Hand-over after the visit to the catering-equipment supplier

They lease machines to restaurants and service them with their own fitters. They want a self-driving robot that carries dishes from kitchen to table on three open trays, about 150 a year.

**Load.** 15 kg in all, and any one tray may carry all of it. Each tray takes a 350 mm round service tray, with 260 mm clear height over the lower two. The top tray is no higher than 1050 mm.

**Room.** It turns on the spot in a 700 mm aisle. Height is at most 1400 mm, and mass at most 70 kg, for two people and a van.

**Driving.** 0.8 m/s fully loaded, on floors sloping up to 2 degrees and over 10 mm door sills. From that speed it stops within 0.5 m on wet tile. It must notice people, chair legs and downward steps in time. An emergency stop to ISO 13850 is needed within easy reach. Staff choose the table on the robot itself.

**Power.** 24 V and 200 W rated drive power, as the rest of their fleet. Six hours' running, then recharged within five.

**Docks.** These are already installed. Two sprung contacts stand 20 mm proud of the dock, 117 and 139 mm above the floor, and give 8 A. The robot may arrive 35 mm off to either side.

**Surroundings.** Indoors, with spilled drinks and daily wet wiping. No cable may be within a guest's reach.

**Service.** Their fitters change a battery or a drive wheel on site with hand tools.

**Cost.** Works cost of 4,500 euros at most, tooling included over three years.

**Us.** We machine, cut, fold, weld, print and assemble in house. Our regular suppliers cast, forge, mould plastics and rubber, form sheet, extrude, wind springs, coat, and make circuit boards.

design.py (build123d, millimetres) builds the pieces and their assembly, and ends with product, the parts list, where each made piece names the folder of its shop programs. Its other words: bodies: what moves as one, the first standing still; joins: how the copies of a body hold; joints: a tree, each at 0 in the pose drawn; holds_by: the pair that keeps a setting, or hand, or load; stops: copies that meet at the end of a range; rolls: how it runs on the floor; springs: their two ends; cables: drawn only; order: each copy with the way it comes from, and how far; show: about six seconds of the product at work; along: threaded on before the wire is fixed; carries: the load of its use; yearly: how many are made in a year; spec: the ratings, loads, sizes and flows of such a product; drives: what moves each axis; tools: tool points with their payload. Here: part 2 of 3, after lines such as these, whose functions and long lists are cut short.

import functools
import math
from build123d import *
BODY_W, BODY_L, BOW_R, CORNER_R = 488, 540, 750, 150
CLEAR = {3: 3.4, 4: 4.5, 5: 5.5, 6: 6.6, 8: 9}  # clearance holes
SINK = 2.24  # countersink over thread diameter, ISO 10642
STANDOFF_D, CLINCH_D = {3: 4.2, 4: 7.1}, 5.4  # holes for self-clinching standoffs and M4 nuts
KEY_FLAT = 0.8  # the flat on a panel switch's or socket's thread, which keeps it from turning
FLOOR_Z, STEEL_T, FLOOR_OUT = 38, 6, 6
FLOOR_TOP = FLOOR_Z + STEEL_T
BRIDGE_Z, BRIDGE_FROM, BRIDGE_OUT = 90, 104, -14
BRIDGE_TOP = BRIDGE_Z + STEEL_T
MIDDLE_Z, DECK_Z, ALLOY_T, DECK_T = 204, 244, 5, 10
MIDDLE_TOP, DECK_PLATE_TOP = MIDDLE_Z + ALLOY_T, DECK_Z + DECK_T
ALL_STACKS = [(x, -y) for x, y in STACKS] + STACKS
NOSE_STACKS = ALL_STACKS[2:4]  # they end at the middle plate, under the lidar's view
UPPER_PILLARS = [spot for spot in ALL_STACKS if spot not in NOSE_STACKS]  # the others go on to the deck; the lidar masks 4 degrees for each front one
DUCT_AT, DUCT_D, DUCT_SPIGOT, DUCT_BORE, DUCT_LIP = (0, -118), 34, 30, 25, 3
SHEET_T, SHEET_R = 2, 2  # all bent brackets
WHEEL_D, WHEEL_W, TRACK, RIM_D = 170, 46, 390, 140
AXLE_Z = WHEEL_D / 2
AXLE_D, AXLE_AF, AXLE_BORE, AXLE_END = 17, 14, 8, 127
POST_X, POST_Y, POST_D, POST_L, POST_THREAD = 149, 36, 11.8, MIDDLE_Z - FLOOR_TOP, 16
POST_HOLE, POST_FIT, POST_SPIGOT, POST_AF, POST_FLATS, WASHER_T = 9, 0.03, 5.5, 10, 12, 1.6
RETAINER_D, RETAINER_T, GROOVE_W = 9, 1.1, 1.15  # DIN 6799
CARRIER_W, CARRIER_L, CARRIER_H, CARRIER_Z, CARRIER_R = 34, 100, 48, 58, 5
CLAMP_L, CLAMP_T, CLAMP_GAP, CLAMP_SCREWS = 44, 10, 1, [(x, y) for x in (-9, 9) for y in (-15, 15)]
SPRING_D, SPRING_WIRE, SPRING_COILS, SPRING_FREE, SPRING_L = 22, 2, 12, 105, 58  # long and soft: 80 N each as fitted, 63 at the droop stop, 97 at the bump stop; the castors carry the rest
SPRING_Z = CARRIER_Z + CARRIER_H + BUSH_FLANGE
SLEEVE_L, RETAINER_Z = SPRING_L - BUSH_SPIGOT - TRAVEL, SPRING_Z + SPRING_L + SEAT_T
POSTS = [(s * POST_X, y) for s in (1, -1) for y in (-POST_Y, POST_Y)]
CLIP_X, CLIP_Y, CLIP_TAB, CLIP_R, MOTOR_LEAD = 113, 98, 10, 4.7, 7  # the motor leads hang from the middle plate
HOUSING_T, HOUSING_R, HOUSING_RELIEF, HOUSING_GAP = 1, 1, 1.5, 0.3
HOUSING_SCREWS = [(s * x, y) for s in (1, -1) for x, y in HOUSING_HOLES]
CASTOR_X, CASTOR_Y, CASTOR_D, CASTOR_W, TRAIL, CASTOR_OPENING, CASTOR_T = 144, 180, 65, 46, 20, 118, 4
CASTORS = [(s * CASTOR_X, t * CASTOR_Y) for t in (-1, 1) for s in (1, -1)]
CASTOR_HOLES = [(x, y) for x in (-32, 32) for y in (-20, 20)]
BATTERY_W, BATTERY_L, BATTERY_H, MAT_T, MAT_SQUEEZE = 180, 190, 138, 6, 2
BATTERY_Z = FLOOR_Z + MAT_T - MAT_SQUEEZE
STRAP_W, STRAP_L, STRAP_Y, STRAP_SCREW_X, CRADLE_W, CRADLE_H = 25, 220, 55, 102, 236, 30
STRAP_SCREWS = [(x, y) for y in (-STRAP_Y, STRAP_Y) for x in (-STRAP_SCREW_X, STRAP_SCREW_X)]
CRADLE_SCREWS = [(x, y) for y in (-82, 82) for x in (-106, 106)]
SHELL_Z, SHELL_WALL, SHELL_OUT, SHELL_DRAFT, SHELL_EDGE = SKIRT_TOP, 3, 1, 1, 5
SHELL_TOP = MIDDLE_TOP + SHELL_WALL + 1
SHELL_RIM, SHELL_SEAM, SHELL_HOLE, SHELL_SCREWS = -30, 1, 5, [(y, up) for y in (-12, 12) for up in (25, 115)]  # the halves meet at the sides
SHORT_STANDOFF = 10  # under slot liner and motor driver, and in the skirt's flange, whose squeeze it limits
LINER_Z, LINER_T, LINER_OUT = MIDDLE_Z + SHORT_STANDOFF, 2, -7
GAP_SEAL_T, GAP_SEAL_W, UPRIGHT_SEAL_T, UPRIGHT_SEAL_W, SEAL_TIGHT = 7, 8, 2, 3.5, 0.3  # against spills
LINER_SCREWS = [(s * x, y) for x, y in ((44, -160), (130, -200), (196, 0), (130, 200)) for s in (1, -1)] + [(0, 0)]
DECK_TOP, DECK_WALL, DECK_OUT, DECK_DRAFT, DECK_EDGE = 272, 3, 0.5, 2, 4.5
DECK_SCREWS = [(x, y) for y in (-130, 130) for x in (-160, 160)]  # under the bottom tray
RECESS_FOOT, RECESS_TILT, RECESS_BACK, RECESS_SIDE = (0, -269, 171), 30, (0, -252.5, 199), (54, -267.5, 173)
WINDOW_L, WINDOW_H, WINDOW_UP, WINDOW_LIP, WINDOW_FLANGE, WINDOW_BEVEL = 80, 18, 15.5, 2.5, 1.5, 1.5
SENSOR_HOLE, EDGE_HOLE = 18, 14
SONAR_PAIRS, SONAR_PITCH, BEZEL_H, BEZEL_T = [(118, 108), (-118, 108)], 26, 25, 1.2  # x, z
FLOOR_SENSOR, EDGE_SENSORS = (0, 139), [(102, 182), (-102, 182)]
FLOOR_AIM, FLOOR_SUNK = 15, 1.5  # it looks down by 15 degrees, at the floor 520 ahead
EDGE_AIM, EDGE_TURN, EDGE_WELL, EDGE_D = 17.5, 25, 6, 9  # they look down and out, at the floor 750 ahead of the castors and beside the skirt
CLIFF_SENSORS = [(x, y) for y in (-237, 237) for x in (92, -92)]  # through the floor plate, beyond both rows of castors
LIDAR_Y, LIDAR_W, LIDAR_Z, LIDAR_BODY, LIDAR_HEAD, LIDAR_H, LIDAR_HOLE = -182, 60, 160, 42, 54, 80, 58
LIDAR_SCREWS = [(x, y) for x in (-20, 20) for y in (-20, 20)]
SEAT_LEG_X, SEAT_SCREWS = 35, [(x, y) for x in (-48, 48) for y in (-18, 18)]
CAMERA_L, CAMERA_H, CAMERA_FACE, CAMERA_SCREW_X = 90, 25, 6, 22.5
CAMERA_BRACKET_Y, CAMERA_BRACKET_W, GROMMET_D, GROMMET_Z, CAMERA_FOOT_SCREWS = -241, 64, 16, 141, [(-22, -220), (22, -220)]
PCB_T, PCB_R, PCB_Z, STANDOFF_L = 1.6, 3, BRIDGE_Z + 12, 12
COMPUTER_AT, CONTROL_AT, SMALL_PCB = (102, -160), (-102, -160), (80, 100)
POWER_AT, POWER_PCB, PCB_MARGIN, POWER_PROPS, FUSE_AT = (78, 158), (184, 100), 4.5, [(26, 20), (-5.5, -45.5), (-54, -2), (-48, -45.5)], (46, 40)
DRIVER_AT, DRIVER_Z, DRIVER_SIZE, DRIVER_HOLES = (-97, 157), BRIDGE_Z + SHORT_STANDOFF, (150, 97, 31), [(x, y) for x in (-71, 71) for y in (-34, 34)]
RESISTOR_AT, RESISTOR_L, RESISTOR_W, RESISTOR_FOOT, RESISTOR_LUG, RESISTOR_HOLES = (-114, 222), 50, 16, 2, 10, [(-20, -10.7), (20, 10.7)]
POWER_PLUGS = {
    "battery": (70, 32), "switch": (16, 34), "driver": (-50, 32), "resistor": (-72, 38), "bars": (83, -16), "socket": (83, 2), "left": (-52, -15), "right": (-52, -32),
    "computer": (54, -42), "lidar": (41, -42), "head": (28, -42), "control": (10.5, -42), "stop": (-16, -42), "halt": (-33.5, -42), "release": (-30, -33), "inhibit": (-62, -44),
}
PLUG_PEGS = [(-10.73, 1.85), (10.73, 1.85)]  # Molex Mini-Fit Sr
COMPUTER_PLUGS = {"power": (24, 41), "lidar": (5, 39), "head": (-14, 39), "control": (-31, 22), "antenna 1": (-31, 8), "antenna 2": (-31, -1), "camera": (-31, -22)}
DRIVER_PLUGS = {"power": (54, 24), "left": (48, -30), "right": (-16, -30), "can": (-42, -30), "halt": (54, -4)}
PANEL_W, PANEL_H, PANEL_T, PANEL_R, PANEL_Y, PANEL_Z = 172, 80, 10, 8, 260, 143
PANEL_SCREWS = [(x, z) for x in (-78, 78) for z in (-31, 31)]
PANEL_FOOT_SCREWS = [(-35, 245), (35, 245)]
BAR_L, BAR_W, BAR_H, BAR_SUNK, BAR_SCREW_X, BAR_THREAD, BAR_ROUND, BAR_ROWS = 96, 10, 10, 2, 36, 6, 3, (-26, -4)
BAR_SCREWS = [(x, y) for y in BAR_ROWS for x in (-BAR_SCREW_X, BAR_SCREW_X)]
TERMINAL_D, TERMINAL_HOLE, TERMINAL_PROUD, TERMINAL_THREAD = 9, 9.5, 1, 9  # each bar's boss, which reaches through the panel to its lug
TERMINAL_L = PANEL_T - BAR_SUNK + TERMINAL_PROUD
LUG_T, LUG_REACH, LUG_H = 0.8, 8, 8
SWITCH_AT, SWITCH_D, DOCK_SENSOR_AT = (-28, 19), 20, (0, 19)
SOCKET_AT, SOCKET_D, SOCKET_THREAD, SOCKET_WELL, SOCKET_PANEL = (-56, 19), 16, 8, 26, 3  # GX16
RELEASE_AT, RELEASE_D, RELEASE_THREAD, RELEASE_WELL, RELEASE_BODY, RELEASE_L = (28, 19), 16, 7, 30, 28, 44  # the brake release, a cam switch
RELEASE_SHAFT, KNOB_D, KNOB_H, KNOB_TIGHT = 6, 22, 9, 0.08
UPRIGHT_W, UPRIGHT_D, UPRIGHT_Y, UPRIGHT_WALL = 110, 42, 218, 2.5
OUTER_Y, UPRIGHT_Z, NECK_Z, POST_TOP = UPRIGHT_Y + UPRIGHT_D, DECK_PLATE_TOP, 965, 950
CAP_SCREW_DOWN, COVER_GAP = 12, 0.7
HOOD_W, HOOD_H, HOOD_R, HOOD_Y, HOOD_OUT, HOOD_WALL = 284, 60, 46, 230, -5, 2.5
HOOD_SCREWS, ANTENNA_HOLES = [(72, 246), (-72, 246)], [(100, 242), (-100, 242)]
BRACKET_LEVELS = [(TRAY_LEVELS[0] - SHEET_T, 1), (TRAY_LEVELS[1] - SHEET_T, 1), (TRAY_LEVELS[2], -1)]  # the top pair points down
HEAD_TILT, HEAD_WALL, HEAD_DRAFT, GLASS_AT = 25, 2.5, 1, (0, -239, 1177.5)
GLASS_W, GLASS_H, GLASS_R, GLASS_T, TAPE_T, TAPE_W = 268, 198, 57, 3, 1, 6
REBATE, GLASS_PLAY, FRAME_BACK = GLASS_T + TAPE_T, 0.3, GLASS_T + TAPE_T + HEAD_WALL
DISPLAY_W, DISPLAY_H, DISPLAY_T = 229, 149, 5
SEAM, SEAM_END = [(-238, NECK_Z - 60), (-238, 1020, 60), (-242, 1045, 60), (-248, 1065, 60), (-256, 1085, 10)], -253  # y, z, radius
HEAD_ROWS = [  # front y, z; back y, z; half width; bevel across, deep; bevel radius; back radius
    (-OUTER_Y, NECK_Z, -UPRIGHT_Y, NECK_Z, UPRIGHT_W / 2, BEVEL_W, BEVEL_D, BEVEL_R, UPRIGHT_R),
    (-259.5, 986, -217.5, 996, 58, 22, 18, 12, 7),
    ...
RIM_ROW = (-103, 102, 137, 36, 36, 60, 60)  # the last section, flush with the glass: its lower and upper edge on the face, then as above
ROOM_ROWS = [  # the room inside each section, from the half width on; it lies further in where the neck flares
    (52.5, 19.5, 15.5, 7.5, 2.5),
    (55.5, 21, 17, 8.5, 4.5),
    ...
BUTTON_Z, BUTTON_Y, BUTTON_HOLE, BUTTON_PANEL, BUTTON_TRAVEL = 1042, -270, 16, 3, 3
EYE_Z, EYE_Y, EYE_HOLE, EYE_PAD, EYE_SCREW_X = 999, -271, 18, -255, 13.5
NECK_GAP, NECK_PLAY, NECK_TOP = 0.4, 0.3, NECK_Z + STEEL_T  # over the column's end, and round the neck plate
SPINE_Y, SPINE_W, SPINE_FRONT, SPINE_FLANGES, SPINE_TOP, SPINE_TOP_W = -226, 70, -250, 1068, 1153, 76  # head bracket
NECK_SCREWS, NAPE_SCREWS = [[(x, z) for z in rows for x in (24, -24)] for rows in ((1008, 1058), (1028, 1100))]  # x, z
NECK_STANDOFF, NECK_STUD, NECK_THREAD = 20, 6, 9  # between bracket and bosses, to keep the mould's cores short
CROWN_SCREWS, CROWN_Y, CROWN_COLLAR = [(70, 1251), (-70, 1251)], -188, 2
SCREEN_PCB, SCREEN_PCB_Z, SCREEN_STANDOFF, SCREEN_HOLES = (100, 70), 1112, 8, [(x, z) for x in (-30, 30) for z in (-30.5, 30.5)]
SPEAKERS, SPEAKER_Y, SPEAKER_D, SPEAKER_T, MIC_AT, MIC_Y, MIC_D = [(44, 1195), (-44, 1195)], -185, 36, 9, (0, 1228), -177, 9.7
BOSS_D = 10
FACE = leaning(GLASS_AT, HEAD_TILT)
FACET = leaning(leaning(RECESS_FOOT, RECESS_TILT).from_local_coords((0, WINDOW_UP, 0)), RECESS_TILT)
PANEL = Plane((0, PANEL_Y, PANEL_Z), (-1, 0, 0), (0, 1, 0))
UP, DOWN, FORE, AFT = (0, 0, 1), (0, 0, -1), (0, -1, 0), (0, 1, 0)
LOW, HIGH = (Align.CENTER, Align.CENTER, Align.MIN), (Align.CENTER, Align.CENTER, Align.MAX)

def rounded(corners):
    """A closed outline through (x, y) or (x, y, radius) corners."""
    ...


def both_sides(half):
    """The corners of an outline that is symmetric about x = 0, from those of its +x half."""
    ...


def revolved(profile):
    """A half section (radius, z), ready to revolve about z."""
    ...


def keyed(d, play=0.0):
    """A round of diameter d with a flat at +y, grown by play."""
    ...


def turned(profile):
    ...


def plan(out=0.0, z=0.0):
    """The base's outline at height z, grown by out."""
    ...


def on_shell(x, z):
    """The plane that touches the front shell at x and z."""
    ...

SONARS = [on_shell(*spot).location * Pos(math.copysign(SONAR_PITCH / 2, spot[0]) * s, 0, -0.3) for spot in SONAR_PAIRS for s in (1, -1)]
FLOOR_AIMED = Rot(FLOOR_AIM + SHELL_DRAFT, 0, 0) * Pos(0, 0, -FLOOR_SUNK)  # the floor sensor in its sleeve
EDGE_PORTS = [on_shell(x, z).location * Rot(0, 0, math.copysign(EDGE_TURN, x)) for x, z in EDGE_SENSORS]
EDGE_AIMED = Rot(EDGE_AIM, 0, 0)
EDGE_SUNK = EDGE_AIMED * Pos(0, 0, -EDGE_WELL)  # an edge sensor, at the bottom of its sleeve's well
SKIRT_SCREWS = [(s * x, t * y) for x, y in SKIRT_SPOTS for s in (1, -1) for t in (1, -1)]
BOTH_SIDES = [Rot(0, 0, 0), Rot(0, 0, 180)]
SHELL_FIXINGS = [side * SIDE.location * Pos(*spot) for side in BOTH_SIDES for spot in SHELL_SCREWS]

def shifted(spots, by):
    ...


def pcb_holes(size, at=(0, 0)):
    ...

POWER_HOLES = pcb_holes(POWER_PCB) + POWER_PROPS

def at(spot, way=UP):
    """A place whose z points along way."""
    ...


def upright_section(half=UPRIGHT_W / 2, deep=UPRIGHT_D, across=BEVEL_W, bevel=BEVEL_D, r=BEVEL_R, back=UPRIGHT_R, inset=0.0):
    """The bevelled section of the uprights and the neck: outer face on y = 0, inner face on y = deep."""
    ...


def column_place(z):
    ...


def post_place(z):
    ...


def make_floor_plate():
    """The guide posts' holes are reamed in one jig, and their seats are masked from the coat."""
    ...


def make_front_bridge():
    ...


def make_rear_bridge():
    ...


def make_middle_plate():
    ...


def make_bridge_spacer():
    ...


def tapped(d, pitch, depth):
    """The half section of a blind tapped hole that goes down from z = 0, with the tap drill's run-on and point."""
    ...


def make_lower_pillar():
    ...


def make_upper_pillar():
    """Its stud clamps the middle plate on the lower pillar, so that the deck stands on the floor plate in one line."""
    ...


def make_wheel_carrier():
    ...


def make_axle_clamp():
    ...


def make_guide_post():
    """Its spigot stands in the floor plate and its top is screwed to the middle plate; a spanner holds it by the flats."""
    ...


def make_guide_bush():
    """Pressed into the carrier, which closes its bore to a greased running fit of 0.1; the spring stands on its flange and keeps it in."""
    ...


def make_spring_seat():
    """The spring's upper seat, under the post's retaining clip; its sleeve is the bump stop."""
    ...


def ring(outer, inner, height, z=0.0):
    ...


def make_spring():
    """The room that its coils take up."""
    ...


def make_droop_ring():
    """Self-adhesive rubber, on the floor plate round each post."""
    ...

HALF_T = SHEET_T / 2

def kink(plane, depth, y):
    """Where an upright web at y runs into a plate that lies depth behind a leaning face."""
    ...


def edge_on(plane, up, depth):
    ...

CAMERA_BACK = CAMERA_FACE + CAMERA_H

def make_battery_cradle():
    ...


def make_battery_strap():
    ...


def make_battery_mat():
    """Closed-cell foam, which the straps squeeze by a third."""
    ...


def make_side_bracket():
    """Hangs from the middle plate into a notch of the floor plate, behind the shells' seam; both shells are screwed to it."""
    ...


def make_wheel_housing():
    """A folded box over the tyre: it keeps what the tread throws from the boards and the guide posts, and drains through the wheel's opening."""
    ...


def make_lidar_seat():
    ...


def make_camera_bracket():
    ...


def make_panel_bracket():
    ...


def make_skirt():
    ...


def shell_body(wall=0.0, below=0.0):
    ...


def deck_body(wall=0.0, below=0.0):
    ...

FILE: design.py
FRONT_HOLES = [(place, SENSOR_HOLE) for place in [*SONARS, on_shell(*FLOOR_SENSOR).location * FLOOR_AIMED]] + [(port * EDGE_AIMED, EDGE_HOLE) for port in EDGE_PORTS]
VENTS, VENT_L, VENT_W = [(s * 112, z) for s in (1, -1) for z in range(-22, 23, 11)], 36, 5  # beside the rear panel


def half_shell(end):
    """The front (-1) or rear (1) half of the tub. It stands on the skirt, its rim floats between middle plate and slot liner, and it slides off along y."""
    # Forming thins the wall toward the rim, so sleeves and plugs seat on the outside; drawn even
    with BuildPart() as shell:
        add(shell_body())
        add(shell_body(SHELL_WALL, 1), mode=Mode.SUBTRACT)
        extrude(plan(SHELL_RIM, SHELL_TOP), 2 * SHELL_WALL, both=True, mode=Mode.SUBTRACT)
        with Locations(*SHELL_FIXINGS):
            Cylinder(SHELL_HOLE / 2, 12, mode=Mode.SUBTRACT)
        split(bisect_by=Plane((0, end * SHELL_SEAM / 2, 0), z_dir=(0, end, 0)))
    return shell.part


def make_front_shell():
    with BuildPart() as shell:
        add(half_shell(-1))
        for place, d in FRONT_HOLES:
            with Locations(place):
                Cylinder(d / 2, 14, mode=Mode.SUBTRACT)
        with BuildSketch(FACET):
            SlotOverall(WINDOW_L, WINDOW_H)
        extrude(amount=SHELL_WALL + 1, both=True, mode=Mode.SUBTRACT)
        with BuildSketch(FACET.offset(-WINDOW_BEVEL)):
            SlotOverall(WINDOW_L, WINDOW_H)
        extrude(amount=WINDOW_BEVEL + 0.5, taper=-45, mode=Mode.SUBTRACT)
    return shell.part


def make_rear_shell():
    with BuildPart() as shell:
        add(half_shell(1))
        with BuildSketch(PANEL):
            RectangleRounded(PANEL_W + 2, PANEL_H + 2, PANEL_R + 1)
            with Locations(*VENTS):
                SlotOverall(VENT_L, VENT_W)
        extrude(amount=15, both=True, mode=Mode.SUBTRACT)
    return shell.part


def make_depth_window():
    """Black acrylic that passes infrared."""
    with BuildPart() as window:
        with BuildSketch(Plane.XY.offset(-SHELL_WALL)):
            SlotOverall(WINDOW_L - 0.4, WINDOW_H - 0.4)
        extrude(amount=SHELL_WALL - WINDOW_BEVEL)
        with BuildSketch(Plane.XY.offset(-SHELL_WALL)):  # glued behind the facet
            SlotOverall(WINDOW_L + 2 * WINDOW_LIP, WINDOW_H + 2 * WINDOW_LIP)
        extrude(amount=-WINDOW_FLANGE)
    return window.part


def make_slot_liner():
    """The black floor of the lidar gap."""
    with BuildPart() as liner:
        with BuildSketch():
            add(plan(LINER_OUT))
            add(rounded(both_sides([(130, -275), (72, RECESS_BACK[1] + 4, 6)])), mode=Mode.SUBTRACT)
            for spots, d in (([(0, LIDAR_Y)], LIDAR_HOLE), ([DUCT_AT], DUCT_D + 2), (UPPER_PILLARS, 17), (LINER_SCREWS, CLEAR[4] + 0.5)):
                with Locations(*spots):
                    Circle(d / 2, mode=Mode.SUBTRACT)
        extrude(amount=LINER_T)
    return liner.part


def make_gap_seal():
    """Closed-cell foam, squeezed between middle plate and slot liner: it keeps spills from the holes of lidar and duct.."""
    with BuildPart() as seal:
        with BuildSketch():
            front, back = LIDAR_Y - LIDAR_HEAD / 2 - GAP_SEAL_W, DUCT_AT[1] + DUCT_D / 2 + GAP_SEAL_W
            with Locations((0, (front + back) / 2)):
                SlotOverall(back - front, LIDAR_HEAD + 2 * GAP_SEAL_W, rotation=90)
            for spot, d in (((0, LIDAR_Y), LIDAR_HEAD), (DUCT_AT, DUCT_D)):
                with Locations(spot):
                    Circle(d / 2 - SEAL_TIGHT, mode=Mode.SUBTRACT)
        extrude(amount=GAP_SEAL_T)
    return seal.part


DECK_HOLES = [(DECK_SCREWS + HOOD_SCREWS, CLEAR[4]), (ANTENNA_HOLES, 8)]


def make_deck_cover():
    with BuildPart() as cover:
        add(deck_body())
        add(deck_body(DECK_WALL, 1), mode=Mode.SUBTRACT)
        for place in (column_place(DECK_TOP), post_place(DECK_TOP)):
            extrude(place * upright_section(inset=-COVER_GAP), 6, both=True, mode=Mode.SUBTRACT)
        for spots, d in DECK_HOLES:
            with Locations(*[(x, y, DECK_TOP) for x, y in spots]):
                Cylinder(d / 2, 12, mode=Mode.SUBTRACT)
    return cover.part


def hood_body(wall):
    with BuildPart() as body:
        front = both_sides([(HOOD_W / 2 - wall, -wall), (HOOD_W / 2 - wall, HOOD_H - wall, HOOD_R - wall)])
        extrude(Plane.XZ.offset(-HOOD_Y - wall) * rounded(front), 60, dir=AFT)
        extrude(plan(HOOD_OUT - wall, -wall), HOOD_H + wall, mode=Mode.INTERSECT)
        fillet([e for e in body.edges() if e.center().Z > 1 and e.bounding_box().size.X + e.bounding_box().size.Z > 0.01], 4 - wall)
    return body.part


def make_foot_cover():
    """The rounded hood round the rear post's foot; the antennas lie in it, where no metal encloses them."""
    room = hood_body(HOOD_WALL) - Pos(0, OUTER_Y) * Box(UPRIGHT_W + 2 * (COVER_GAP + HOOD_WALL), 100, 200)
    with BuildPart() as hood:
        add(hood_body(0))
        add(room, mode=Mode.SUBTRACT)
        extrude(post_place(-5) * upright_section(inset=-COVER_GAP), 2 * HOOD_H, dir=UP, mode=Mode.SUBTRACT)
        with BuildSketch():
            with Locations(*HOOD_SCREWS):
                Circle(BOSS_D / 2)
                Rectangle(HOOD_WALL, HOOD_SCREWS[0][1] - HOOD_Y - 1, align=(Align.CENTER, Align.MAX))
        extrude(amount=14)
        with Locations(*HOOD_SCREWS):
            Cylinder(2.5, 10, align=LOW, mode=Mode.SUBTRACT)
    return hood.part


def make_rear_panel():
    with BuildPart() as panel:
        with BuildSketch():
            RectangleRounded(PANEL_W, PANEL_H, PANEL_R)
            for spots, d in ((PANEL_SCREWS + BAR_SCREWS, CLEAR[4]), ([(0, y) for y in BAR_ROWS], TERMINAL_HOLE), ([DOCK_SENSOR_AT], SENSOR_HOLE)):
                with Locations(*spots):
                    Circle(d / 2, mode=Mode.SUBTRACT)
            for spot, d in ((SWITCH_AT, SWITCH_D), (SOCKET_AT, SOCKET_D), (RELEASE_AT, RELEASE_D)):
                add(Pos(spot) * keyed(d, 0.2), mode=Mode.SUBTRACT)
        extrude(amount=PANEL_T)
        for spot, d in ((SOCKET_AT, SOCKET_WELL), (RELEASE_AT, RELEASE_WELL)):
            with Locations((*spot, SOCKET_PANEL)):
                Cylinder(d / 2, PANEL_T, align=LOW, mode=Mode.SUBTRACT)
        with BuildSketch(Plane.XY.offset(PANEL_T)):
            with Locations(*[(0, y) for y in BAR_ROWS]):
                SlotOverall(BAR_L + 0.4, BAR_W + 0.4)
        extrude(amount=-BAR_SUNK, mode=Mode.SUBTRACT)
    return panel.part


def make_charging_bar():
    """Two screws hold it on the panel; the lug is clamped on its boss, metal on metal."""
    with BuildPart() as bar:
        with BuildSketch():
            SlotOverall(BAR_L, BAR_W)
        extrude(amount=BAR_H)
        fillet(bar.edges().group_by(Axis.Z)[-1], BAR_ROUND)
        Cylinder(TERMINAL_D / 2, TERMINAL_L, align=HIGH)
        for x, z, depth in ((-BAR_SCREW_X, 0, BAR_THREAD), (BAR_SCREW_X, 0, BAR_THREAD), (0, -TERMINAL_L, TERMINAL_THREAD)):
            revolve(at((x, 0, z), DOWN) * tapped(4, 0.7, depth), Axis((x, 0, 0), UP), mode=Mode.SUBTRACT)
    return bar.part


# ---------------------------------------------------------------- head, drawn at its place on the column


@functools.cache
def head_body(wall=0.0):
    """One loft from the column's section to the glass, through sections that fan over by 65 degrees; with wall, the room inside."""
    rows = [*HEAD_ROWS, (*edge_on(FACE, RIM_ROW[0], 0), *edge_on(FACE, RIM_ROW[1], 0), *RIM_ROW[2:])]
    sections, across = [], Vector(1, 0, 0)
    for k, (fy, fz, by, bz, *outside) in enumerate(rows):
        front, back = Vector(0, fy, fz), Vector(0, by, bz)
        along = (back - front).normalized()
        if 0 < k < len(rows) - 1:
            run = [b - a for a, b in zip(rows[k - 1], rows[k + 1])]
            front += Vector(0, *run[0:2]).normalized().cross(across) * wall
            back -= Vector(0, *run[2:4]).normalized().cross(across) * wall
        else:
            past = across.cross(along) * (1 if k else -1) * bool(wall)
            front, back = front + along * wall + past, back - along * wall + past
        half, *corners = ROOM_ROWS[k] if wall else outside
        sections.append(Plane(front, across, across.cross(back - front)) * upright_section(half, (back - front).length, *corners).outer_wire())
    return Solid.make_loft(sections)


def across_head(corners):
    """A side view (y, z), drawn out across the whole head."""
    return Solid.extrude(Plane.YZ.offset(-200) * rounded(corners), (400, 0, 0))


def before_seam(shift=0.0, depth=FRAME_BACK):
    """All that lies in front of the seam, which follows the head's outline as seen from the front, and then the back of the glass's frame."""
    line = [(y + shift, *rest) for y, *rest in SEAM]
    return across_head([*line, kink(FACE, depth, SEAM_END + shift), edge_on(FACE, 180, depth), (-350, 1350), (-350, line[0][1])])


def below_neck():
    """Both halves end in a drafted face."""
    y, rise = SEAM[0][0], 120 * math.tan(math.radians(HEAD_DRAFT))
    return across_head([(y - 120, NECK_Z - 60), (y - 120, NECK_Z + NECK_GAP + rise), (y, NECK_Z + NECK_GAP), (y + 120, NECK_Z + NECK_GAP + rise), (y + 120, NECK_Z - 60)])


def behind_face(spot, depth):
    return FACE.location * Pos(*spot, -depth)


def on_neck(spot, y):
    return Location(Plane((spot[0], y, spot[1]), (1, 0, 0), FORE))


def taper(length):
    return length * math.tan(math.radians(HEAD_DRAFT / 2 + 0.1))


BUTTON, EYE_BOSS = on_neck((0, BUTTON_Z), BUTTON_Y), on_neck((0, EYE_Z), EYE_Y)
NECK_BOSSES = [on_neck(spot, SPINE_Y - HALF_T - NECK_STANDOFF) for spot in NECK_SCREWS]
NAPE_BOSSES = [on_neck(spot, SPINE_Y + HALF_T) for spot in NAPE_SCREWS]
CROWN_BOSSES = [on_neck(spot, CROWN_Y) for spot in CROWN_SCREWS]
EYE_BOSSES = [on_neck((s * EYE_SCREW_X, EYE_Z), EYE_PAD) for s in (1, -1)]


def head_front_features():
    """The front half's outside, the room in it, its cored bosses and its openings; it is drawn from the mould along y."""
    with BuildPart() as outside:
        add(head_body())
        add(EYE_BOSS * turned([(0, 0), (12.5, 0, 4), (22, -8.5, 20), (29, -11.5), (0, -12)]))
        add(BUTTON * turned([(0, 0), (12, 0, 3), (15, -4.5, 8), (22, -8.6), (0, -9)]))
        add(below_neck(), mode=Mode.SUBTRACT)
    with BuildPart() as room:  # in both halves the bosses meet the wall without a radius
        add(head_body(HEAD_WALL))
        split(bisect_by=FACE.offset(-FRAME_BACK), keep=Keep.BOTTOM)
        add(EYE_BOSS * turned([(0, -HEAD_WALL), (11.3, -HEAD_WALL), (20.5, -10.7), (24, -15), (0, -15)]))
        add(BUTTON * turned([(0, -BUTTON_PANEL), (11, -BUTTON_PANEL), (13.3, -6.4), (21, -11), (21.5, -14), (0, -14)]))
    for_insert = turned([(2.5, 0), (4.5, 0), (4.5 + taper(48), 48), (2.4 - taper(56), 48), (2.4, 7), (2.5, 7)])
    for_screw = turned([(1.15, 0), (2.9, 0), (2.9 + taper(15), 15), (1.15 - taper(15), 15)])
    bosses = [place * for_insert for place in NECK_BOSSES + CROWN_BOSSES] + [place * for_screw for place in EYE_BOSSES]
    with BuildPart() as window:
        with BuildSketch(FACE.offset(-FRAME_BACK)):
            RectangleRounded(DISPLAY_W + 3, DISPLAY_H + 4, 3)
        extrude(amount=5, dir=FORE)
        for depth, draft, drop in ((REBATE, 0, 0), (0, 0.1, 2)):  # the glass's rebate; its lower wall falls away along the pull
            with BuildSketch(FACE.offset(-depth)):
                with Locations((0, -drop / 2)):
                    RectangleRounded(GLASS_W + 2 * (GLASS_PLAY + draft), GLASS_H + 2 * (GLASS_PLAY + draft) + drop, GLASS_R + GLASS_PLAY + draft)
        loft(ruled=True)
    with BuildPart() as button_hole:
        extrude(BUTTON * Pos(0, 0, -BUTTON_PANEL) * keyed(BUTTON_HOLE, 0.15), BUTTON_PANEL + 1, dir=FORE, taper=-HEAD_DRAFT)
    holes = [EYE_BOSS * turned([(0, 1), (EYE_HOLE / 2, 1), (EYE_HOLE / 2, -HEAD_WALL), (0, -HEAD_WALL)]), button_hole.part]
    return outside.part, room.part, bosses, [window.part, *holes]


def make_head_front():
    outside, room, bosses, openings = head_front_features()
    behind = Pos(*GLASS_AT) * Box(380, 190, 500) - before_seam()
    with BuildPart() as head:
        add(outside)
        add(room + behind - bosses, mode=Mode.SUBTRACT)
        add(openings, mode=Mode.SUBTRACT)
    return head.part


def head_back_features():
    """The back half's outside, the room in it, its bosses and seats, and its openings.."""
    speakers, mic = [on_neck(spot, SPEAKER_Y) for spot in SPEAKERS], on_neck(MIC_AT, MIC_Y)
    well = turned([(0, 0), (6.3, 0), (6.3 + taper(30), -30), (0, -30)])
    seat = lambda r: turned([(r + 0.2, 3), (r + 1.7, 3), (r + 1.7 + taper(23), -20), (r - 0.8 - taper(20), -20), (r - 0.8, 0), (r + 0.2, 0)])
    collared = turned([(0, 0), (4.65, 0), (4.75, CROWN_COLLAR), (6.2, CROWN_COLLAR), (6.3 + taper(30), -30), (0, -30)])  # takes the front half's boss, and lines the halves up
    bosses = [place * well for place in NAPE_BOSSES] + [place * collared for place in CROWN_BOSSES] + [place * seat(SPEAKER_D / 2) for place in speakers] + [mic * seat(MIC_D / 2)]
    counterbore = turned([(0, 0), (CLEAR[4] / 2, 0), (CLEAR[4] / 2, -HEAD_WALL), (4.2, -HEAD_WALL), (4.2 + taper(30), -32.5), (0, -32.5)])
    with BuildPart() as sound:
        with Locations(*speakers), GridLocations(6, 1, 5, 1):
            Box(2.5, 18, 20, align=HIGH)
        with Locations(mic):
            Cylinder(1.25, 20, align=HIGH)
    return head_body() - below_neck(), head_body(HEAD_WALL), bosses, [place * counterbore for place in NAPE_BOSSES + CROWN_BOSSES] + sound.solids()


def make_head_back():
    outside, room, bosses, openings = head_back_features()
    with BuildPart() as head:
        add(outside)
        add(before_seam(), mode=Mode.SUBTRACT)
        add(room - bosses, mode=Mode.SUBTRACT)
        add(openings, mode=Mode.SUBTRACT)
    return head.part


def make_glass_tape():
    with BuildPart() as tape:
        with BuildSketch():
            RectangleRounded(GLASS_W - 1, GLASS_H - 1, GLASS_R - 0.5)
            RectangleRounded(GLASS_W - 2 * TAPE_W, GLASS_H - 2 * TAPE_W, GLASS_R - TAPE_W, mode=Mode.SUBTRACT)
        extrude(amount=TAPE_T)
    return tape.part


# ---------------------------------------------------------------- circuit boards


def pcb(size, holes=None):
    with BuildPart() as board:
        with BuildSketch():
            RectangleRounded(*size, PCB_R)
            with Locations(*(holes or pcb_holes(size))):
                Circle(1.6, mode=Mode.SUBTRACT)
        extrude(amount=PCB_T)
    return board.part

def make_power_board():
    with BuildPart() as board:
        add(pcb(POWER_PCB, POWER_HOLES))
        with Locations(FUSE_AT):
            Hole(1.2)  # peg of the main fuse's holder
        with Locations(*shifted(PLUG_PEGS, POWER_PLUGS["switch"])):
            Hole(1.5)
    return board.part


def make_control_board():
    return pcb(SMALL_PCB)


# ---------------------------------------------------------------- bought: hub motor, axis along z, outboard is +z

BEARING_D, BEARING_W, BEARINGS = 35, 10, (-23, 9)  # 6003-2RS
STATOR_R, STATOR_W, SLOTS, POLES, RIM_IN, RIM_EDGE = 58.4, 22, 27, 30, 65, -17


def make_motor_axle():
    end, flats = AXLE_END - TRACK / 2, POST_X - TRACK / 2
    r = AXLE_D / 2
    with BuildPart() as axle:
        revolve(revolved([(AXLE_BORE / 2, end), (r - 0.8, end), (r, end + 0.8), (r, BEARINGS[0] + BEARING_W), (11, BEARINGS[0] + BEARING_W), (11, BEARINGS[1]), (r, BEARINGS[1]), (r, BEARINGS[1] + BEARING_W), (0, BEARINGS[1] + BEARING_W), (0, -3), (AXLE_BORE / 2, -3)]))
        with Locations(*[(0, s * (AXLE_AF / 2 + 2), flats) for s in (1, -1)]):
            Box(AXLE_D, 4, CARRIER_W + 0.4, mode=Mode.SUBTRACT)
        with Locations(at((0, 0, -7), (1, 0, 0))):
            Cylinder(3, 12, align=LOW, mode=Mode.SUBTRACT)  # the leads' way to the winding
    return axle.part


def make_motor_stator():
    with BuildPart() as stator:
        with BuildSketch():
            Circle(36)
            with PolarLocations(46, SLOTS):
                Rectangle(22, 4.5)
            with PolarLocations(STATOR_R - 1.3, SLOTS):
                Rectangle(2.2, 10)
            Circle(30, mode=Mode.SUBTRACT)
        extrude(amount=STATOR_W / 2, both=True)
        add(ring(62, 22, 6, -3))
    return stator.part


def make_motor_winding():
    with BuildPart() as winding:
        with PolarLocations(46.5, SLOTS):
            Box(17, 8.4, STATOR_W + 5)
        add(ring(80, 74, 2, STATOR_W / 2 + 1))
        with PolarLocations(46.5, SLOTS):
            Box(17, 4.5, STATOR_W, mode=Mode.SUBTRACT)
    return winding.part


def make_motor_magnets():
    with BuildPart() as magnets:
        add(ring(2 * RIM_IN, 123, STATOR_W + 2, -STATOR_W / 2 - 1))
        with PolarLocations(60.5, POLES):
            Box(3, 11, STATOR_W)
    return magnets.part


def make_motor_rim():
    seat, face = BEARINGS[1] + BEARING_W, WHEEL_W / 2
    with BuildPart() as rim:
        revolve(revolved([(0, seat + 1), (14, seat + 1), (14, seat), (BEARING_D / 2, seat), (BEARING_D / 2, BEARINGS[1]), (22, BEARINGS[1]), (22, 17.5), (RIM_IN, 17.5), (RIM_IN, RIM_EDGE), (RIM_D / 2, RIM_EDGE), (RIM_D / 2, face - 2), (28, face - 2), (24, face), (0, face)]))
    return rim.part


def make_motor_cover():
    low, inner = BEARINGS[0], BEARINGS[0] + BEARING_W
    with BuildPart() as cover:
        revolve(revolved([(13, low - 3), (22, low - 3), (27, RIM_EDGE - 4), (RIM_D / 2, RIM_EDGE - 4), (RIM_D / 2, RIM_EDGE), (RIM_IN, RIM_EDGE), (RIM_IN, RIM_EDGE + 3), (61, RIM_EDGE + 3), (61, RIM_EDGE), (22, RIM_EDGE), (22, inner), (BEARING_D / 2, inner), (BEARING_D / 2, low), (13, low)]))
        with Locations((0, 0, RIM_EDGE - 4)), PolarLocations(66.5, 6, 30):
            Cylinder(2.75, 2, align=HIGH)  # heads of its screws
    return cover.part


def make_motor_seal():
    return ring(26, AXLE_D - 1, 2.5, BEARINGS[0] - 3)


def make_bearing_inner():
    return ring(22.8, AXLE_D, BEARING_W)


def make_bearing_outer():
    return ring(BEARING_D, 23, BEARING_W)


def make_encoder_ring():
    return ring(56, 44, 3, RIM_EDGE)


def make_encoder_board():
    with BuildPart() as board:
        add(ring(57, 22, PCB_T, -12.2))
        with Locations((0, 0, -12.2)), PolarLocations(25, 3):
            Box(4, 5, 1, align=HIGH)
    return board.part


def make_tyre():
    with BuildPart() as tyre:
        revolve(revolved([(RIM_D / 2, -WHEEL_W / 2), (WHEEL_D / 2, -WHEEL_W / 2, 6), (WHEEL_D / 2, WHEEL_W / 2, 6), (RIM_D / 2, WHEEL_W / 2)]))
        for z in (-10, 7):
            add(ring(WHEEL_D + 2, WHEEL_D - 4, 3, z), mode=Mode.SUBTRACT)
        for side in (1, -1):
            with Locations((0, 0, side * 19)), PolarLocations(WHEEL_D / 2, 18, 5 + 5 * side):
                Box(5, 3, 12, mode=Mode.SUBTRACT)
    return tyre.part


# ---------------------------------------------------------------- bought: castors, battery and electronics

RACE_Z = BRIDGE_Z - 10


def make_castor_plate():
    with BuildPart() as plate:
        with BuildSketch(Plane.XY.offset(BRIDGE_Z)):
            RectangleRounded(80, 56, 8)
            with Locations(*CASTOR_HOLES):
                Circle(CLEAR[6] / 2, mode=Mode.SUBTRACT)
        extrude(amount=-CASTOR_T)
        revolve(revolved([(0, BRIDGE_Z - CASTOR_T), (24, BRIDGE_Z - CASTOR_T), (24, RACE_Z), (6, RACE_Z), (6, RACE_Z - 5), (9, RACE_Z - 5), (9, RACE_Z - 8), (0, RACE_Z - 8)]))
    return plate.part


def make_castor_fork():
    hub = (TRAIL, CASTOR_D / 2)
    with BuildPart() as fork:
        revolve(revolved([(0, RACE_Z - 12), (18, RACE_Z - 12), (23, RACE_Z - 6), (23, RACE_Z), (6.05, RACE_Z), (6.05, RACE_Z - 4.9), (9.2, RACE_Z - 4.9), (9.2, RACE_Z - 8.2), (0, RACE_Z - 8.2)]))
        extrude(Plane.YZ * rounded([(-16, RACE_Z - 11), (-4, 22, 14), (TRAIL + 16, 16, 14), (TRAIL + 16, 50, 14), (17, RACE_Z - 11)]), 5, both=True)
        with Locations(at((0, *hub), (1, 0, 0))):
            Hole(4.05)
    return fork.part


def make_castor_wheels():
    r, w = CASTOR_D / 2, CASTOR_W / 2
    half = [(0, w - 2), (9, w - 2), (11, w - 4), (r - 9, w - 4), (r - 7, w), (r, w, 4), (r, 5.3, 3), (4, 5.3)]
    with BuildPart() as wheels:
        revolve(revolved(half + [(a, -z, *rest) for a, z, *rest in half[::-1]]))
    return wheels.part


def make_battery():
    with BuildPart() as battery:
        Box(BATTERY_W, BATTERY_L, BATTERY_H, align=LOW)
        fillet(battery.edges(), 5)
        with Locations((30, 18, BATTERY_H)):
            Box(16, 18, 11, align=LOW)  # XT60 socket
        with Locations((-30, -10, BATTERY_H)):
            Box(10, 12, 8, align=LOW)  # RS485 socket of its management board
    return battery.part


def make_motor_driver():
    w, l, h = DRIVER_SIZE
    with BuildPart() as driver:
        with BuildSketch():
            RectangleRounded(w, l, 3)
            with Locations(*DRIVER_HOLES):
                Circle(CLEAR[4] / 2, mode=Mode.SUBTRACT)
        extrude(amount=4)
        Box(w - 18, l, h - 9, align=LOW)
        with Locations((-14, 16, h - 9)), GridLocations(8, 1, 12, 1):
            Box(2.5, 56, 9, align=LOW)  # fins
        with Locations(*[(x, y, h - 9) for x, y in DRIVER_PLUGS.values()]):
            Box(20, 12, 9, align=LOW)
    return driver.part


def make_brake_resistor():
    with BuildPart() as resistor:
        Box(RESISTOR_L, RESISTOR_W, RESISTOR_W, align=LOW)
        chamfer(resistor.edges().filter_by(Axis.X).group_by(Axis.Z)[-1], 3)
        with Locations(*RESISTOR_HOLES):
            Box(10, 7.6, RESISTOR_FOOT, align=LOW)
            Hole(CLEAR[3] / 2)
        with Locations(at((0, 0, RESISTOR_W / 2), (1, 0, 0))):
            Cylinder(1.5, RESISTOR_L + 2 * RESISTOR_LUG)
    return resistor.part


def make_computer():
    with BuildPart() as computer:
        add(pcb(SMALL_PCB))
        for name, spot in COMPUTER_PLUGS.items():
            with Locations((*spot, PCB_T)):
                Box(*{"lidar": (16, 16), "head": (16, 16), "camera": (7, 15)}.get(name, (7, 7)), 13, align=LOW)
    return computer.part


def make_computer_cooler():
    with BuildPart() as cooler:
        Box(54, 58, 16, align=LOW)
        with Locations((0, 0, 6)), GridLocations(4, 1, 13, 1):
            Box(2.5, 58, 10, align=LOW, mode=Mode.SUBTRACT)
        with BuildSketch(Plane.XY.offset(16)):
            RectangleRounded(50, 50, 4)
            Circle(23, mode=Mode.SUBTRACT)
            Circle(9)
            with PolarLocations(15, 7):
                Rectangle(18, 3, rotation=20)
        extrude(amount=10)
    return cooler.part


def make_lidar():
    with BuildPart() as lidar:
        with BuildSketch():
            RectangleRounded(LIDAR_W, LIDAR_W, 6)
        extrude(amount=LIDAR_BODY)
        revolve(revolved([(0, LIDAR_BODY), (LIDAR_HEAD / 2, LIDAR_BODY), (LIDAR_HEAD / 2, 56), (LIDAR_HEAD / 2 - 1, 56), (LIDAR_HEAD / 2 - 4, LIDAR_H, 3), (0, LIDAR_H)]))
        with Locations(*[at((x, LIDAR_W / 2, 14), AFT) for x in (-16, 16)]):
            Cylinder(5, 6, align=LOW)  # supply and network sockets
        with Locations(*LIDAR_SCREWS):
            Cylinder(1.5, 8, align=LOW, mode=Mode.SUBTRACT)
    return lidar.part


def make_depth_camera():
    with BuildPart() as camera:
        with BuildSketch():
            SlotOverall(CAMERA_L, CAMERA_H)
        extrude(amount=-CAMERA_H)
        with Locations((-26, 0), (-8, 0), (12, 0), (26, 0)):
            Cylinder(4, 1, align=HIGH, mode=Mode.SUBTRACT)
            Cone(3, 2, 1, align=HIGH)
        with Locations((CAMERA_SCREW_X, 0, -CAMERA_H), (-CAMERA_SCREW_X, 0, -CAMERA_H)):
            Cylinder(1.5, 6, align=LOW, mode=Mode.SUBTRACT)
    return camera.part


def ribbed(hole, top=0.0):
    """The half section of a rubber shank, from its tip up: its ribs grip a wall of any thickness."""
    r = hole / 2
    return [(r - 0.6, -10), *[spot for z in (-7, -5, -3) for spot in ((r + 0.45, z), (r + 0.1, z))], (r + 0.1, top)]


def make_sensor_sleeve():
    return turned([(7.5, -10), *ribbed(SENSOR_HOLE), (11, 0), (10.5, 0.9), (8.3, 0.9), (7.5, 0)])


def make_angled_sleeve():
    with BuildPart() as sleeve:
        add(FLOOR_AIMED * turned([(0, -10), *ribbed(SENSOR_HOLE, 6), (0, 6)]))
        split(bisect_by=Plane.XY, keep=Keep.BOTTOM)
        revolve(revolved([(0, 0), (11, 0), (10.5, 0.9), (0, 0.9)]))
        with Locations(FLOOR_AIMED):
            Cylinder(7.5, 30, mode=Mode.SUBTRACT)
    return sleeve.part


def make_sonar_sleeve():
    """One oval bezel round each pair; it lies on the shell's round corner."""
    spots = [(s * SONAR_PITCH / 2, 0) for s in (1, -1)]
    with BuildPart() as sleeve:
        with BuildSketch(Plane.XY.offset(BEZEL_T)):
            SlotCenterToCenter(SONAR_PITCH, BEZEL_H)
        extrude(amount=-5)
        with Locations(at((0, 0, -CORNER_R), AFT)):
            Cylinder(CORNER_R + BEZEL_T, 2 * BEZEL_H, mode=Mode.INTERSECT)
            Cylinder(CORNER_R, 2 * BEZEL_H, mode=Mode.SUBTRACT)
        with Locations(*spots):
            add(turned([(0, -10), *ribbed(SENSOR_HOLE, -0.05), (0, -0.05)]))
            Cylinder(7.5, 30, mode=Mode.SUBTRACT)
    return sleeve.part


def make_sonar():
    return turned([(0, -17), (3.5, -17), (3.5, -13), (7.5, -13), (7.5, -0.3), (6, -0.3), (6, -2.5), (2.5, -2.5), (0, -1.2)])


def make_infrared_sensor():
    return turned([(0, -17), (3.5, -17), (3.5, -13), (7.5, -13), (7.5, -0.3), (5, -0.3), (5, -1.2), (0, -0.5)])


def make_edge_sleeve():
    """A white well that slopes down and out, and shades its sensor."""
    r, well = EDGE_HOLE / 2, EDGE_HOLE / 2 - 1.2
    with BuildPart() as sleeve:
        add(EDGE_AIMED * Pos(0, 0, -FLOOR_SUNK - 1) * turned([(0, -10), *ribbed(EDGE_HOLE, 6), (0, 6)]))
        split(bisect_by=Plane.XY, keep=Keep.BOTTOM)
        revolve(revolved([(0, 0), (r + 1.2, 0), (r + 0.8, 0.5), (0, 0.5)]))
        add(EDGE_SUNK * turned([(0, -10), (EDGE_D / 2, -10), (EDGE_D / 2, -1), (2.5, -1), (2.5, 0), (well, 0), (well + 0.6, 10), (0, 10)]), mode=Mode.SUBTRACT)
    return sleeve.part


def make_edge_sensor():
    return turned([(0, -17), (2.5, -17), (2.5, -14), (EDGE_D / 2, -14), (EDGE_D / 2, -1), (0, -1)])


def make_grommet():
    r = GROMMET_D / 2
    half = [(5, HALF_T + 1.5), (r, HALF_T + 1.5), (r + 1.2, HALF_T), (r + 0.1, HALF_T)]
    return turned(half + [(a, -z) for a, z in half[::-1]])


def make_cable_clip():
    """Its tab lies on z = 0 round the screw; the loop stands beside it, and the lead snaps in through its mouth."""
    with BuildPart() as clip:
        with Locations((-2, 0, 0)):
            Box(2 * CLIP_TAB - 4, 10, SHEET_T, align=LOW)
        Hole(CLEAR[4] / 2)
        with Locations(at((-CLIP_TAB, 0, CLIP_R), AFT)):
            Cylinder(CLIP_R, 10)
            Hole(MOTOR_LEAD / 2)
        with Locations((-CLIP_TAB - CLIP_R, 0, CLIP_R + 0.5)):
            Box(2 * CLIP_R, 10, MOTOR_LEAD - 2, mode=Mode.SUBTRACT)
    return clip.part


def make_ring_terminal():
    with BuildPart() as terminal:
        with BuildSketch():
            Circle(4)
            Rectangle(LUG_REACH, 4, align=(Align.MAX, Align.CENTER))
            Circle(2.15, mode=Mode.SUBTRACT)
        extrude(amount=LUG_T)
        with Locations((-LUG_REACH, 0, 0)):
            Cylinder(2.5, LUG_H, align=LOW)
    return terminal.part


def make_main_switch():
    with BuildPart() as switch:
        add(turned([(0, -22), (8.5, -22), (8.5, 0), (12, 0), (11.5, 2), (0, 2)]))
        extrude(keyed(SWITCH_D), -16)
        with Locations(Location((0, 0, 1), (10, 0, 0))):
            Cylinder(8, 4, align=LOW)
    return switch.part


def make_charge_socket():
    with BuildPart() as socket:
        extrude(keyed(SOCKET_D), -SOCKET_THREAD)
        revolve(revolved([(0, -SOCKET_THREAD - 4), (5, -SOCKET_THREAD - 4), (5, 0), (9.5, 0), (9.5, 2), (SOCKET_D / 2, 2), (SOCKET_D / 2, 8), (0, 8)]))
        Cylinder(6.3, 8, align=LOW, mode=Mode.SUBTRACT)
    return socket.part


def flatted_shaft(d):
    with BuildSketch() as outline:
        Circle(d / 2)
        with Locations((0, d / 2 - KEY_FLAT)):
            Rectangle(d, d, align=(Align.CENTER, Align.MIN), mode=Mode.SUBTRACT)
    return outline.face()


def make_release_switch():
    """Its body bears on the panel's back at z = 0."""
    with BuildPart() as switch:
        with BuildSketch():
            RectangleRounded(RELEASE_BODY, RELEASE_BODY, 5)
        extrude(amount=-RELEASE_L)
        extrude(keyed(RELEASE_D), RELEASE_THREAD)
        extrude(flatted_shaft(RELEASE_SHAFT), RELEASE_THREAD + KNOB_H - 2)
    return switch.part


def make_release_knob():
    with BuildPart() as knob:
        revolve(revolved([(0, 0), (KNOB_D / 2, 0), (KNOB_D / 2, KNOB_H, 2), (0, KNOB_H)]))
        with Locations(*[(s * (KNOB_D / 2 + 4.5), 0, 2.5) for s in (1, -1)]):
            Box(KNOB_D, KNOB_D, KNOB_H, align=LOW, mode=Mode.SUBTRACT)  # leaves the grip
        extrude(flatted_shaft(RELEASE_SHAFT - KNOB_TIGHT), KNOB_H - 2.5, mode=Mode.SUBTRACT)
    return knob.part


def make_stop_switch():
    with BuildPart() as switch:
        extrude(keyed(BUTTON_HOLE), -17)
        revolve(revolved([(0, -30), (7, -30), (7, 0), (9.5, 0), (9.5, 2), (0, 2)]))
        revolve(revolved([(0, -9), (6, -9), (6, -3), (4.55, -3), (4.55, 2), (0, 2)]), mode=Mode.SUBTRACT)
    return switch.part


def make_stop_button():
    low = 2 + BUTTON_TRAVEL
    return turned([(0, -5), (5.8, -5), (5.8, -3), (4.5, -3), (4.5, low), (10, low), (10, low + 5, 2), (5, low + 6.5), (0, low + 6.5)])


def make_neck_camera():
    """On its pad at z = 0; the lens looks along +z."""
    reach = EYE_PAD - EYE_Y
    with BuildPart() as camera:
        add(turned([(0, 0), (EYE_HOLE / 2 - 0.2, 0), (EYE_HOLE / 2 - 0.2, reach), (7, reach), (3.5, reach - 2), (0, reach - 1)]))
        with BuildSketch():
            RectangleRounded(34, 26, 3)
            with Locations((EYE_SCREW_X, 0), (-EYE_SCREW_X, 0)):
                Circle(1.6, mode=Mode.SUBTRACT)
        extrude(amount=-PCB_T)
        with Locations((0, 9, -PCB_T)):
            Box(20, 6, 4, align=HIGH)
    return camera.part


def slab(w, h, r, t):
    with BuildPart() as part:
        with BuildSketch():
            RectangleRounded(w, h, r)
        extrude(amount=-t)
    return part.part


def make_glass():
    return slab(GLASS_W, GLASS_H, GLASS_R, GLASS_T)


def make_display():
    return slab(DISPLAY_W, DISPLAY_H, 2, DISPLAY_T)


def make_antenna():
    return slab(36, 20, 2, 1)


def make_screen_board():
    with BuildPart() as board:
        add(pcb(SCREEN_PCB, SCREEN_HOLES))
        with Locations((0, 6, 0)):
            Box(30, 30, 7, align=HIGH)  # processor under its heat spreader
        with Locations((0, -28, 0)):
            Box(48, 14, 9, align=HIGH)  # sockets
        with Locations((-40, 14, 0), (40, 14, 0), (18, 29, 0)):
            Box(10, 8, 6, align=HIGH)
    return board.part


def make_neck_standoff():
    with BuildPart() as part:
        with BuildSketch():
            RegularPolygon(3.5, 6, major_radius=False)
        extrude(amount=-NECK_STANDOFF)
        Cylinder(2, NECK_STUD, align=LOW)
        with Locations((0, 0, -NECK_STANDOFF)):
            Cylinder(2, NECK_THREAD, align=LOW, mode=Mode.SUBTRACT)
    return part.part


def make_speaker():
    r = SPEAKER_D / 2
    return turned([(0, 2.5), (r - 3, 0), (r, 0), (r, 4), (10, 5), (10, SPEAKER_T), (0, SPEAKER_T)])


def make_microphone():
    return turned([(0, 0), (MIC_D / 2, 0), (MIC_D / 2, 5), (0, 5)])


# ---------------------------------------------------------------- standard parts


def screw(d, length, head, key, socket):
    with BuildPart() as part:
        revolve(revolved([(0, -length), (0.38 * d, -length), (d / 2, 0.12 * d - length), *head, (0, head[-1][1])]))
        with BuildSketch(Plane.XY.offset(head[-1][1])):
            RegularPolygon(key / 2, 6, major_radius=False)
        extrude(amount=-socket, mode=Mode.SUBTRACT)
    return part.part


@functools.cache
def button_screw(d, length):  # ISO 7380
    r, high = {3: 2.85, 4: 3.8, 5: 4.75, 6: 5.25}[d], 0.55 * d
    return screw(d, length, [(d / 2, 0), (r, 0), (r, 0.15 * high), (0.85 * r, 0.55 * high), (0.45 * r, high)], {3: 2, 4: 2.5, 5: 3, 6: 4}[d], 0.33 * d)


@functools.cache
def cap_screw(d, length):  # ISO 4762
    r = {5: 4.25, 6: 5}[d]
    return screw(d, length, [(d / 2, 0), (r, 0), (r, 0.9 * d), (0.9 * r, d)], d - 1, 0.55 * d)


@functools.cache
def sunk_screw(d, length):  # ISO 10642
    r = d * SINK / 2
    return screw(d, length, [(d / 2, d / 2 - r), (r, 0)], {4: 2.5, 6: 4}[d], 0.44 * d)


def tapping_screw():
    return turned([(0, -9.5), (0.3, -9.5), (1.45, -7.2), (1.45, 0), (2.75, 0), (2.75, 1.4), (1.8, 2.4), (0, 2.4)])


def nut(d, flats, high):
    with BuildPart() as part:
        with BuildSketch():
            RegularPolygon(flats / 2, 6, major_radius=False)
        extrude(amount=high)
        Hole(d / 2)
    return part.part


def retaining_clip():  # DIN 6799; its mouth faces +x
    with BuildPart() as clip:
        add(ring(18.5, RETAINER_D, RETAINER_T))
        Box(10, 0.85 * RETAINER_D, 2 * RETAINER_T, align=(Align.MIN, Align.CENTER, Align.CENTER), mode=Mode.SUBTRACT)
    return clip.part


def insert(d, length):
    return ring(d + 1, d, length, -length)


def standoff(d, length):
    return ring(STANDOFF_D[d], d, length)


def clinch_nut():
    return turned([(2, -0.9), (CLINCH_D / 2, -0.9), (CLINCH_D / 2, 0), (3.95, 0), (3.95, 2), (2, 2)])


# ---------------------------------------------------------------- assembly

SIDES = (1, -1)
HUBS = [Location(Plane((s * TRACK / 2, 0, AXLE_Z), (0, s, 0), (s, 0, 0))) for s in SIDES]
BRACKETS = [Pos(0, -s * UPRIGHT_Y, z) * Rot(0, 0, 90 - 90 * s) * Rot(0, 90 - 90 * way, 0) for z, way in BRACKET_LEVELS for s in SIDES]
CLIFF_PORTS, DOCK_PORT = [at((x, y, FLOOR_Z), DOWN) for x, y in CLIFF_SENSORS], PANEL.location * Pos(*DOCK_SENSOR_AT, PANEL_T)
STANDOFFS = pcb_holes(SMALL_PCB, COMPUTER_AT) + pcb_holes(SMALL_PCB, CONTROL_AT) + shifted(POWER_HOLES, POWER_AT)
SCREEN_Y = SPINE_Y + HALF_T - SCREEN_STANDOFF - PCB_T
EYE = on_neck((0, EYE_Z), EYE_PAD)
CAP_SCREW = Pos(0, 0, -CAP_SCREW_DOWN) * Rot(90, 0, 0)
FLIP = Rot(180, 0, 0)
LUGS = [PANEL.location * Pos(0, y, -TERMINAL_PROUD) * FLIP for y in BAR_ROWS]
LIMITER_TOP, CLAMP_Z = FLOOR_Z + SHORT_STANDOFF, AXLE_Z - AXLE_AF / 2 - CLAMP_T


def stand(spots, z, way=UP):
    return [at((x, y, z), way) for x, y in spots]


def each(places, piece):
    return [place * piece for place in places]


if __name__ == "__main__":
    assembly = Compound(children=[
        Pos(0, 0, FLOOR_Z) * make_floor_plate(),  # Floor plate-1
        *each(stand(SKIRT_SCREWS, FLOOR_Z), standoff(3, SHORT_STANDOFF)),  # Skirt standoff
        Pos() * make_skirt(),  # Skirt-1
        *each(stand(SKIRT_SCREWS, LIMITER_TOP), ring(7, 3.2, 0.5)),  # Skirt washer
        *each(stand(SKIRT_SCREWS, LIMITER_TOP + 0.5), button_screw(3, 6)),  # Skirt screw
        *each(stand(POSTS, FLOOR_TOP), make_guide_post()),  # Guide post
        *each(stand(POSTS, FLOOR_Z, DOWN), ring(18, 6.4, WASHER_T)),  # Post washer
        *each(stand(POSTS, FLOOR_Z - WASHER_T, DOWN), button_screw(6, 16)),  # Post screw
        *each(stand(POSTS, FLOOR_TOP), make_droop_ring()),  # Droop ring
        *each([Pos(s * POST_X, 0, CARRIER_Z) for s in SIDES], make_wheel_carrier()),  # Wheel carrier
        *each(stand(POSTS, CARRIER_Z), make_guide_bush()),  # Guide bush
        *each([Pos(s * POST_X, 0, CLAMP_Z) for s in SIDES], make_axle_clamp()),  # Axle clamp
        *each(stand([spot for s in SIDES for spot in shifted(CLAMP_SCREWS, (s * POST_X, 0))], CLAMP_Z, DOWN), cap_screw(5, 20)),  # Clamp screw
        *each(stand(POSTS, SPRING_Z), make_spring()),  # Spring
        *each(stand(POSTS, SPRING_Z + SPRING_L), make_spring_seat()),  # Spring seat
        *each([Pos(x, y, RETAINER_Z) for x, y in POSTS], retaining_clip()),  # Retaining clip
        *each(BOTH_SIDES, make_wheel_housing()),  # Wheel housing
        *each(stand(HOUSING_SCREWS, FLOOR_TOP + HOUSING_T), button_screw(4, 6)),  # Housing screw
        *each(HUBS, make_motor_axle()),  # Motor axle
        *each(HUBS, make_motor_stator()),  # Motor stator
        *each(HUBS, make_motor_winding()),  # Motor winding
        *each(HUBS, make_encoder_board()),  # Encoder board
        *each([hub * Pos(0, 0, z) for hub in HUBS for z in BEARINGS], make_bearing_inner()),  # Bearing inner ring
        *each([hub * Pos(0, 0, z) for hub in HUBS for z in BEARINGS], make_bearing_outer()),  # Bearing outer ring
        *each(HUBS, make_motor_rim()),  # Motor rim
        *each(HUBS, make_motor_magnets()),  # Motor magnets
        *each(HUBS, make_motor_cover()),  # Motor cover
        *each(HUBS, make_motor_seal()),  # Motor seal
        *each(HUBS, make_encoder_ring()),  # Encoder ring
        *each(HUBS, make_tyre()),  # Tyre
        Pos(0, 0, FLOOR_Z - SHEET_T) * make_battery_cradle(),  # Battery cradle-1
        *each(stand(STRAP_SCREWS, FLOOR_Z - SHEET_T, DOWN), clinch_nut()),  # Cradle nut
        Pos(0, 0, FLOOR_Z) * make_battery_mat(),  # Battery mat-1
        Pos(0, 0, BATTERY_Z) * make_battery(),  # Battery-1
        *each([Pos(0, y, FLOOR_Z) for y in (-STRAP_Y, STRAP_Y)], make_battery_strap()),  # Battery strap
        *each(stand(STRAP_SCREWS, FLOOR_Z + SHEET_T), button_screw(4, 6)),  # Strap screw
        *each(stand(CRADLE_SCREWS, FLOOR_Z - SHEET_T, DOWN), button_screw(5, 8)),  # Cradle screw
        *each(stand(ALL_STACKS, FLOOR_TOP), make_bridge_spacer()),  # Bridge spacer
        Pos(0, 0, BRIDGE_Z) * make_front_bridge(),  # Front bridge-1
        Pos(0, 0, BRIDGE_Z) * make_rear_bridge(),  # Rear bridge-1
        *each([Pos(*spot) for spot in CASTORS], make_castor_plate()),  # Castor plate
        *each([Pos(*spot) for spot in CASTORS], make_castor_fork()),  # Castor fork
        *each([at((x, y + TRAIL, CASTOR_D / 2), (1, 0, 0)) for x, y in CASTORS], make_castor_wheels()),  # Castor wheels
        *each(stand([hole for spot in CASTORS for hole in shifted(CASTOR_HOLES, spot)], BRIDGE_Z - CASTOR_T, DOWN), button_screw(6, 10)),  # Castor screw
        *each(stand(STANDOFFS, BRIDGE_Z), standoff(3, STANDOFF_L)),  # Board standoff
        Pos(*COMPUTER_AT, PCB_Z) * make_computer(),  # Computer-1
        Pos(*COMPUTER_AT, PCB_Z) * Pos(8, -8, PCB_T) * make_computer_cooler(),  # Computer fan-1
        Pos(*CONTROL_AT, PCB_Z) * make_control_board(),  # Control board-1
        Pos(*POWER_AT, PCB_Z) * make_power_board(),  # Power board-1
        *each(stand(STANDOFFS, PCB_Z + PCB_T), button_screw(3, 8)),  # Board screw
        *each(stand(shifted(DRIVER_HOLES, DRIVER_AT), BRIDGE_Z), standoff(4, SHORT_STANDOFF)),  # Driver standoff
        Pos(*DRIVER_AT, DRIVER_Z) * make_motor_driver(),  # Motor driver-1
        *each(stand(shifted(DRIVER_HOLES, DRIVER_AT), DRIVER_Z + 4), button_screw(4, 10)),  # Driver screw
        Pos(*RESISTOR_AT, BRIDGE_TOP) * make_brake_resistor(),  # Brake resistor-1
        *each(stand(shifted(RESISTOR_HOLES, RESISTOR_AT), BRIDGE_TOP + RESISTOR_FOOT), button_screw(3, 8)),  # Resistor screw
        Pos() * make_camera_bracket(),  # Camera bracket-1
        at((0, CAMERA_BRACKET_Y, GROMMET_Z), FORE) * make_grommet(),  # Grommet-1
        FACET.location * Pos(0, 0, -CAMERA_FACE) * make_depth_camera(),  # Depth camera-1
        *each([FACET.location * Pos(s * CAMERA_SCREW_X, 0, -CAMERA_BACK - SHEET_T) * FLIP for s in SIDES], button_screw(3, 5)),  # Camera screw
        Pos(0, LIDAR_Y, BRIDGE_TOP) * make_lidar_seat(),  # Lidar seat-1
        Pos(0, LIDAR_Y, LIDAR_Z) * make_lidar(),  # Lidar-1
        *each(stand(shifted(LIDAR_SCREWS, (0, LIDAR_Y)), LIDAR_Z - SHEET_T, DOWN), button_screw(3, 8)),  # Lidar screw
        Pos() * make_panel_bracket(),  # Panel bracket-1
        *each([PANEL.location * Pos(*spot, -SHEET_T) * FLIP for spot in PANEL_SCREWS], clinch_nut()),  # Bracket nut
        *each(stand(CAMERA_FOOT_SCREWS + shifted(SEAT_SCREWS, (0, LIDAR_Y)) + PANEL_FOOT_SCREWS, BRIDGE_TOP + SHEET_T), button_screw(4, 8)),  # Bracket screw
        *each(stand(ALL_STACKS, BRIDGE_TOP), make_lower_pillar()),  # Lower pillar
        *each(stand(ALL_STACKS, FLOOR_Z, DOWN), cap_screw(6, 65)),  # Stack bolt
        Pos(0, 0, MIDDLE_Z) * make_middle_plate(),  # Middle plate-1
        *each(stand(NOSE_STACKS + POSTS, MIDDLE_TOP), button_screw(6, 16)),  # Middle screw
        *each(stand(UPPER_PILLARS, MIDDLE_TOP), make_upper_pillar()),  # Upper pillar
        *each(stand(UPPER_PILLARS, DECK_PLATE_TOP), button_screw(6, 20)),  # Pillar screw
        *each(BOTH_SIDES, make_side_bracket()),  # Side bracket
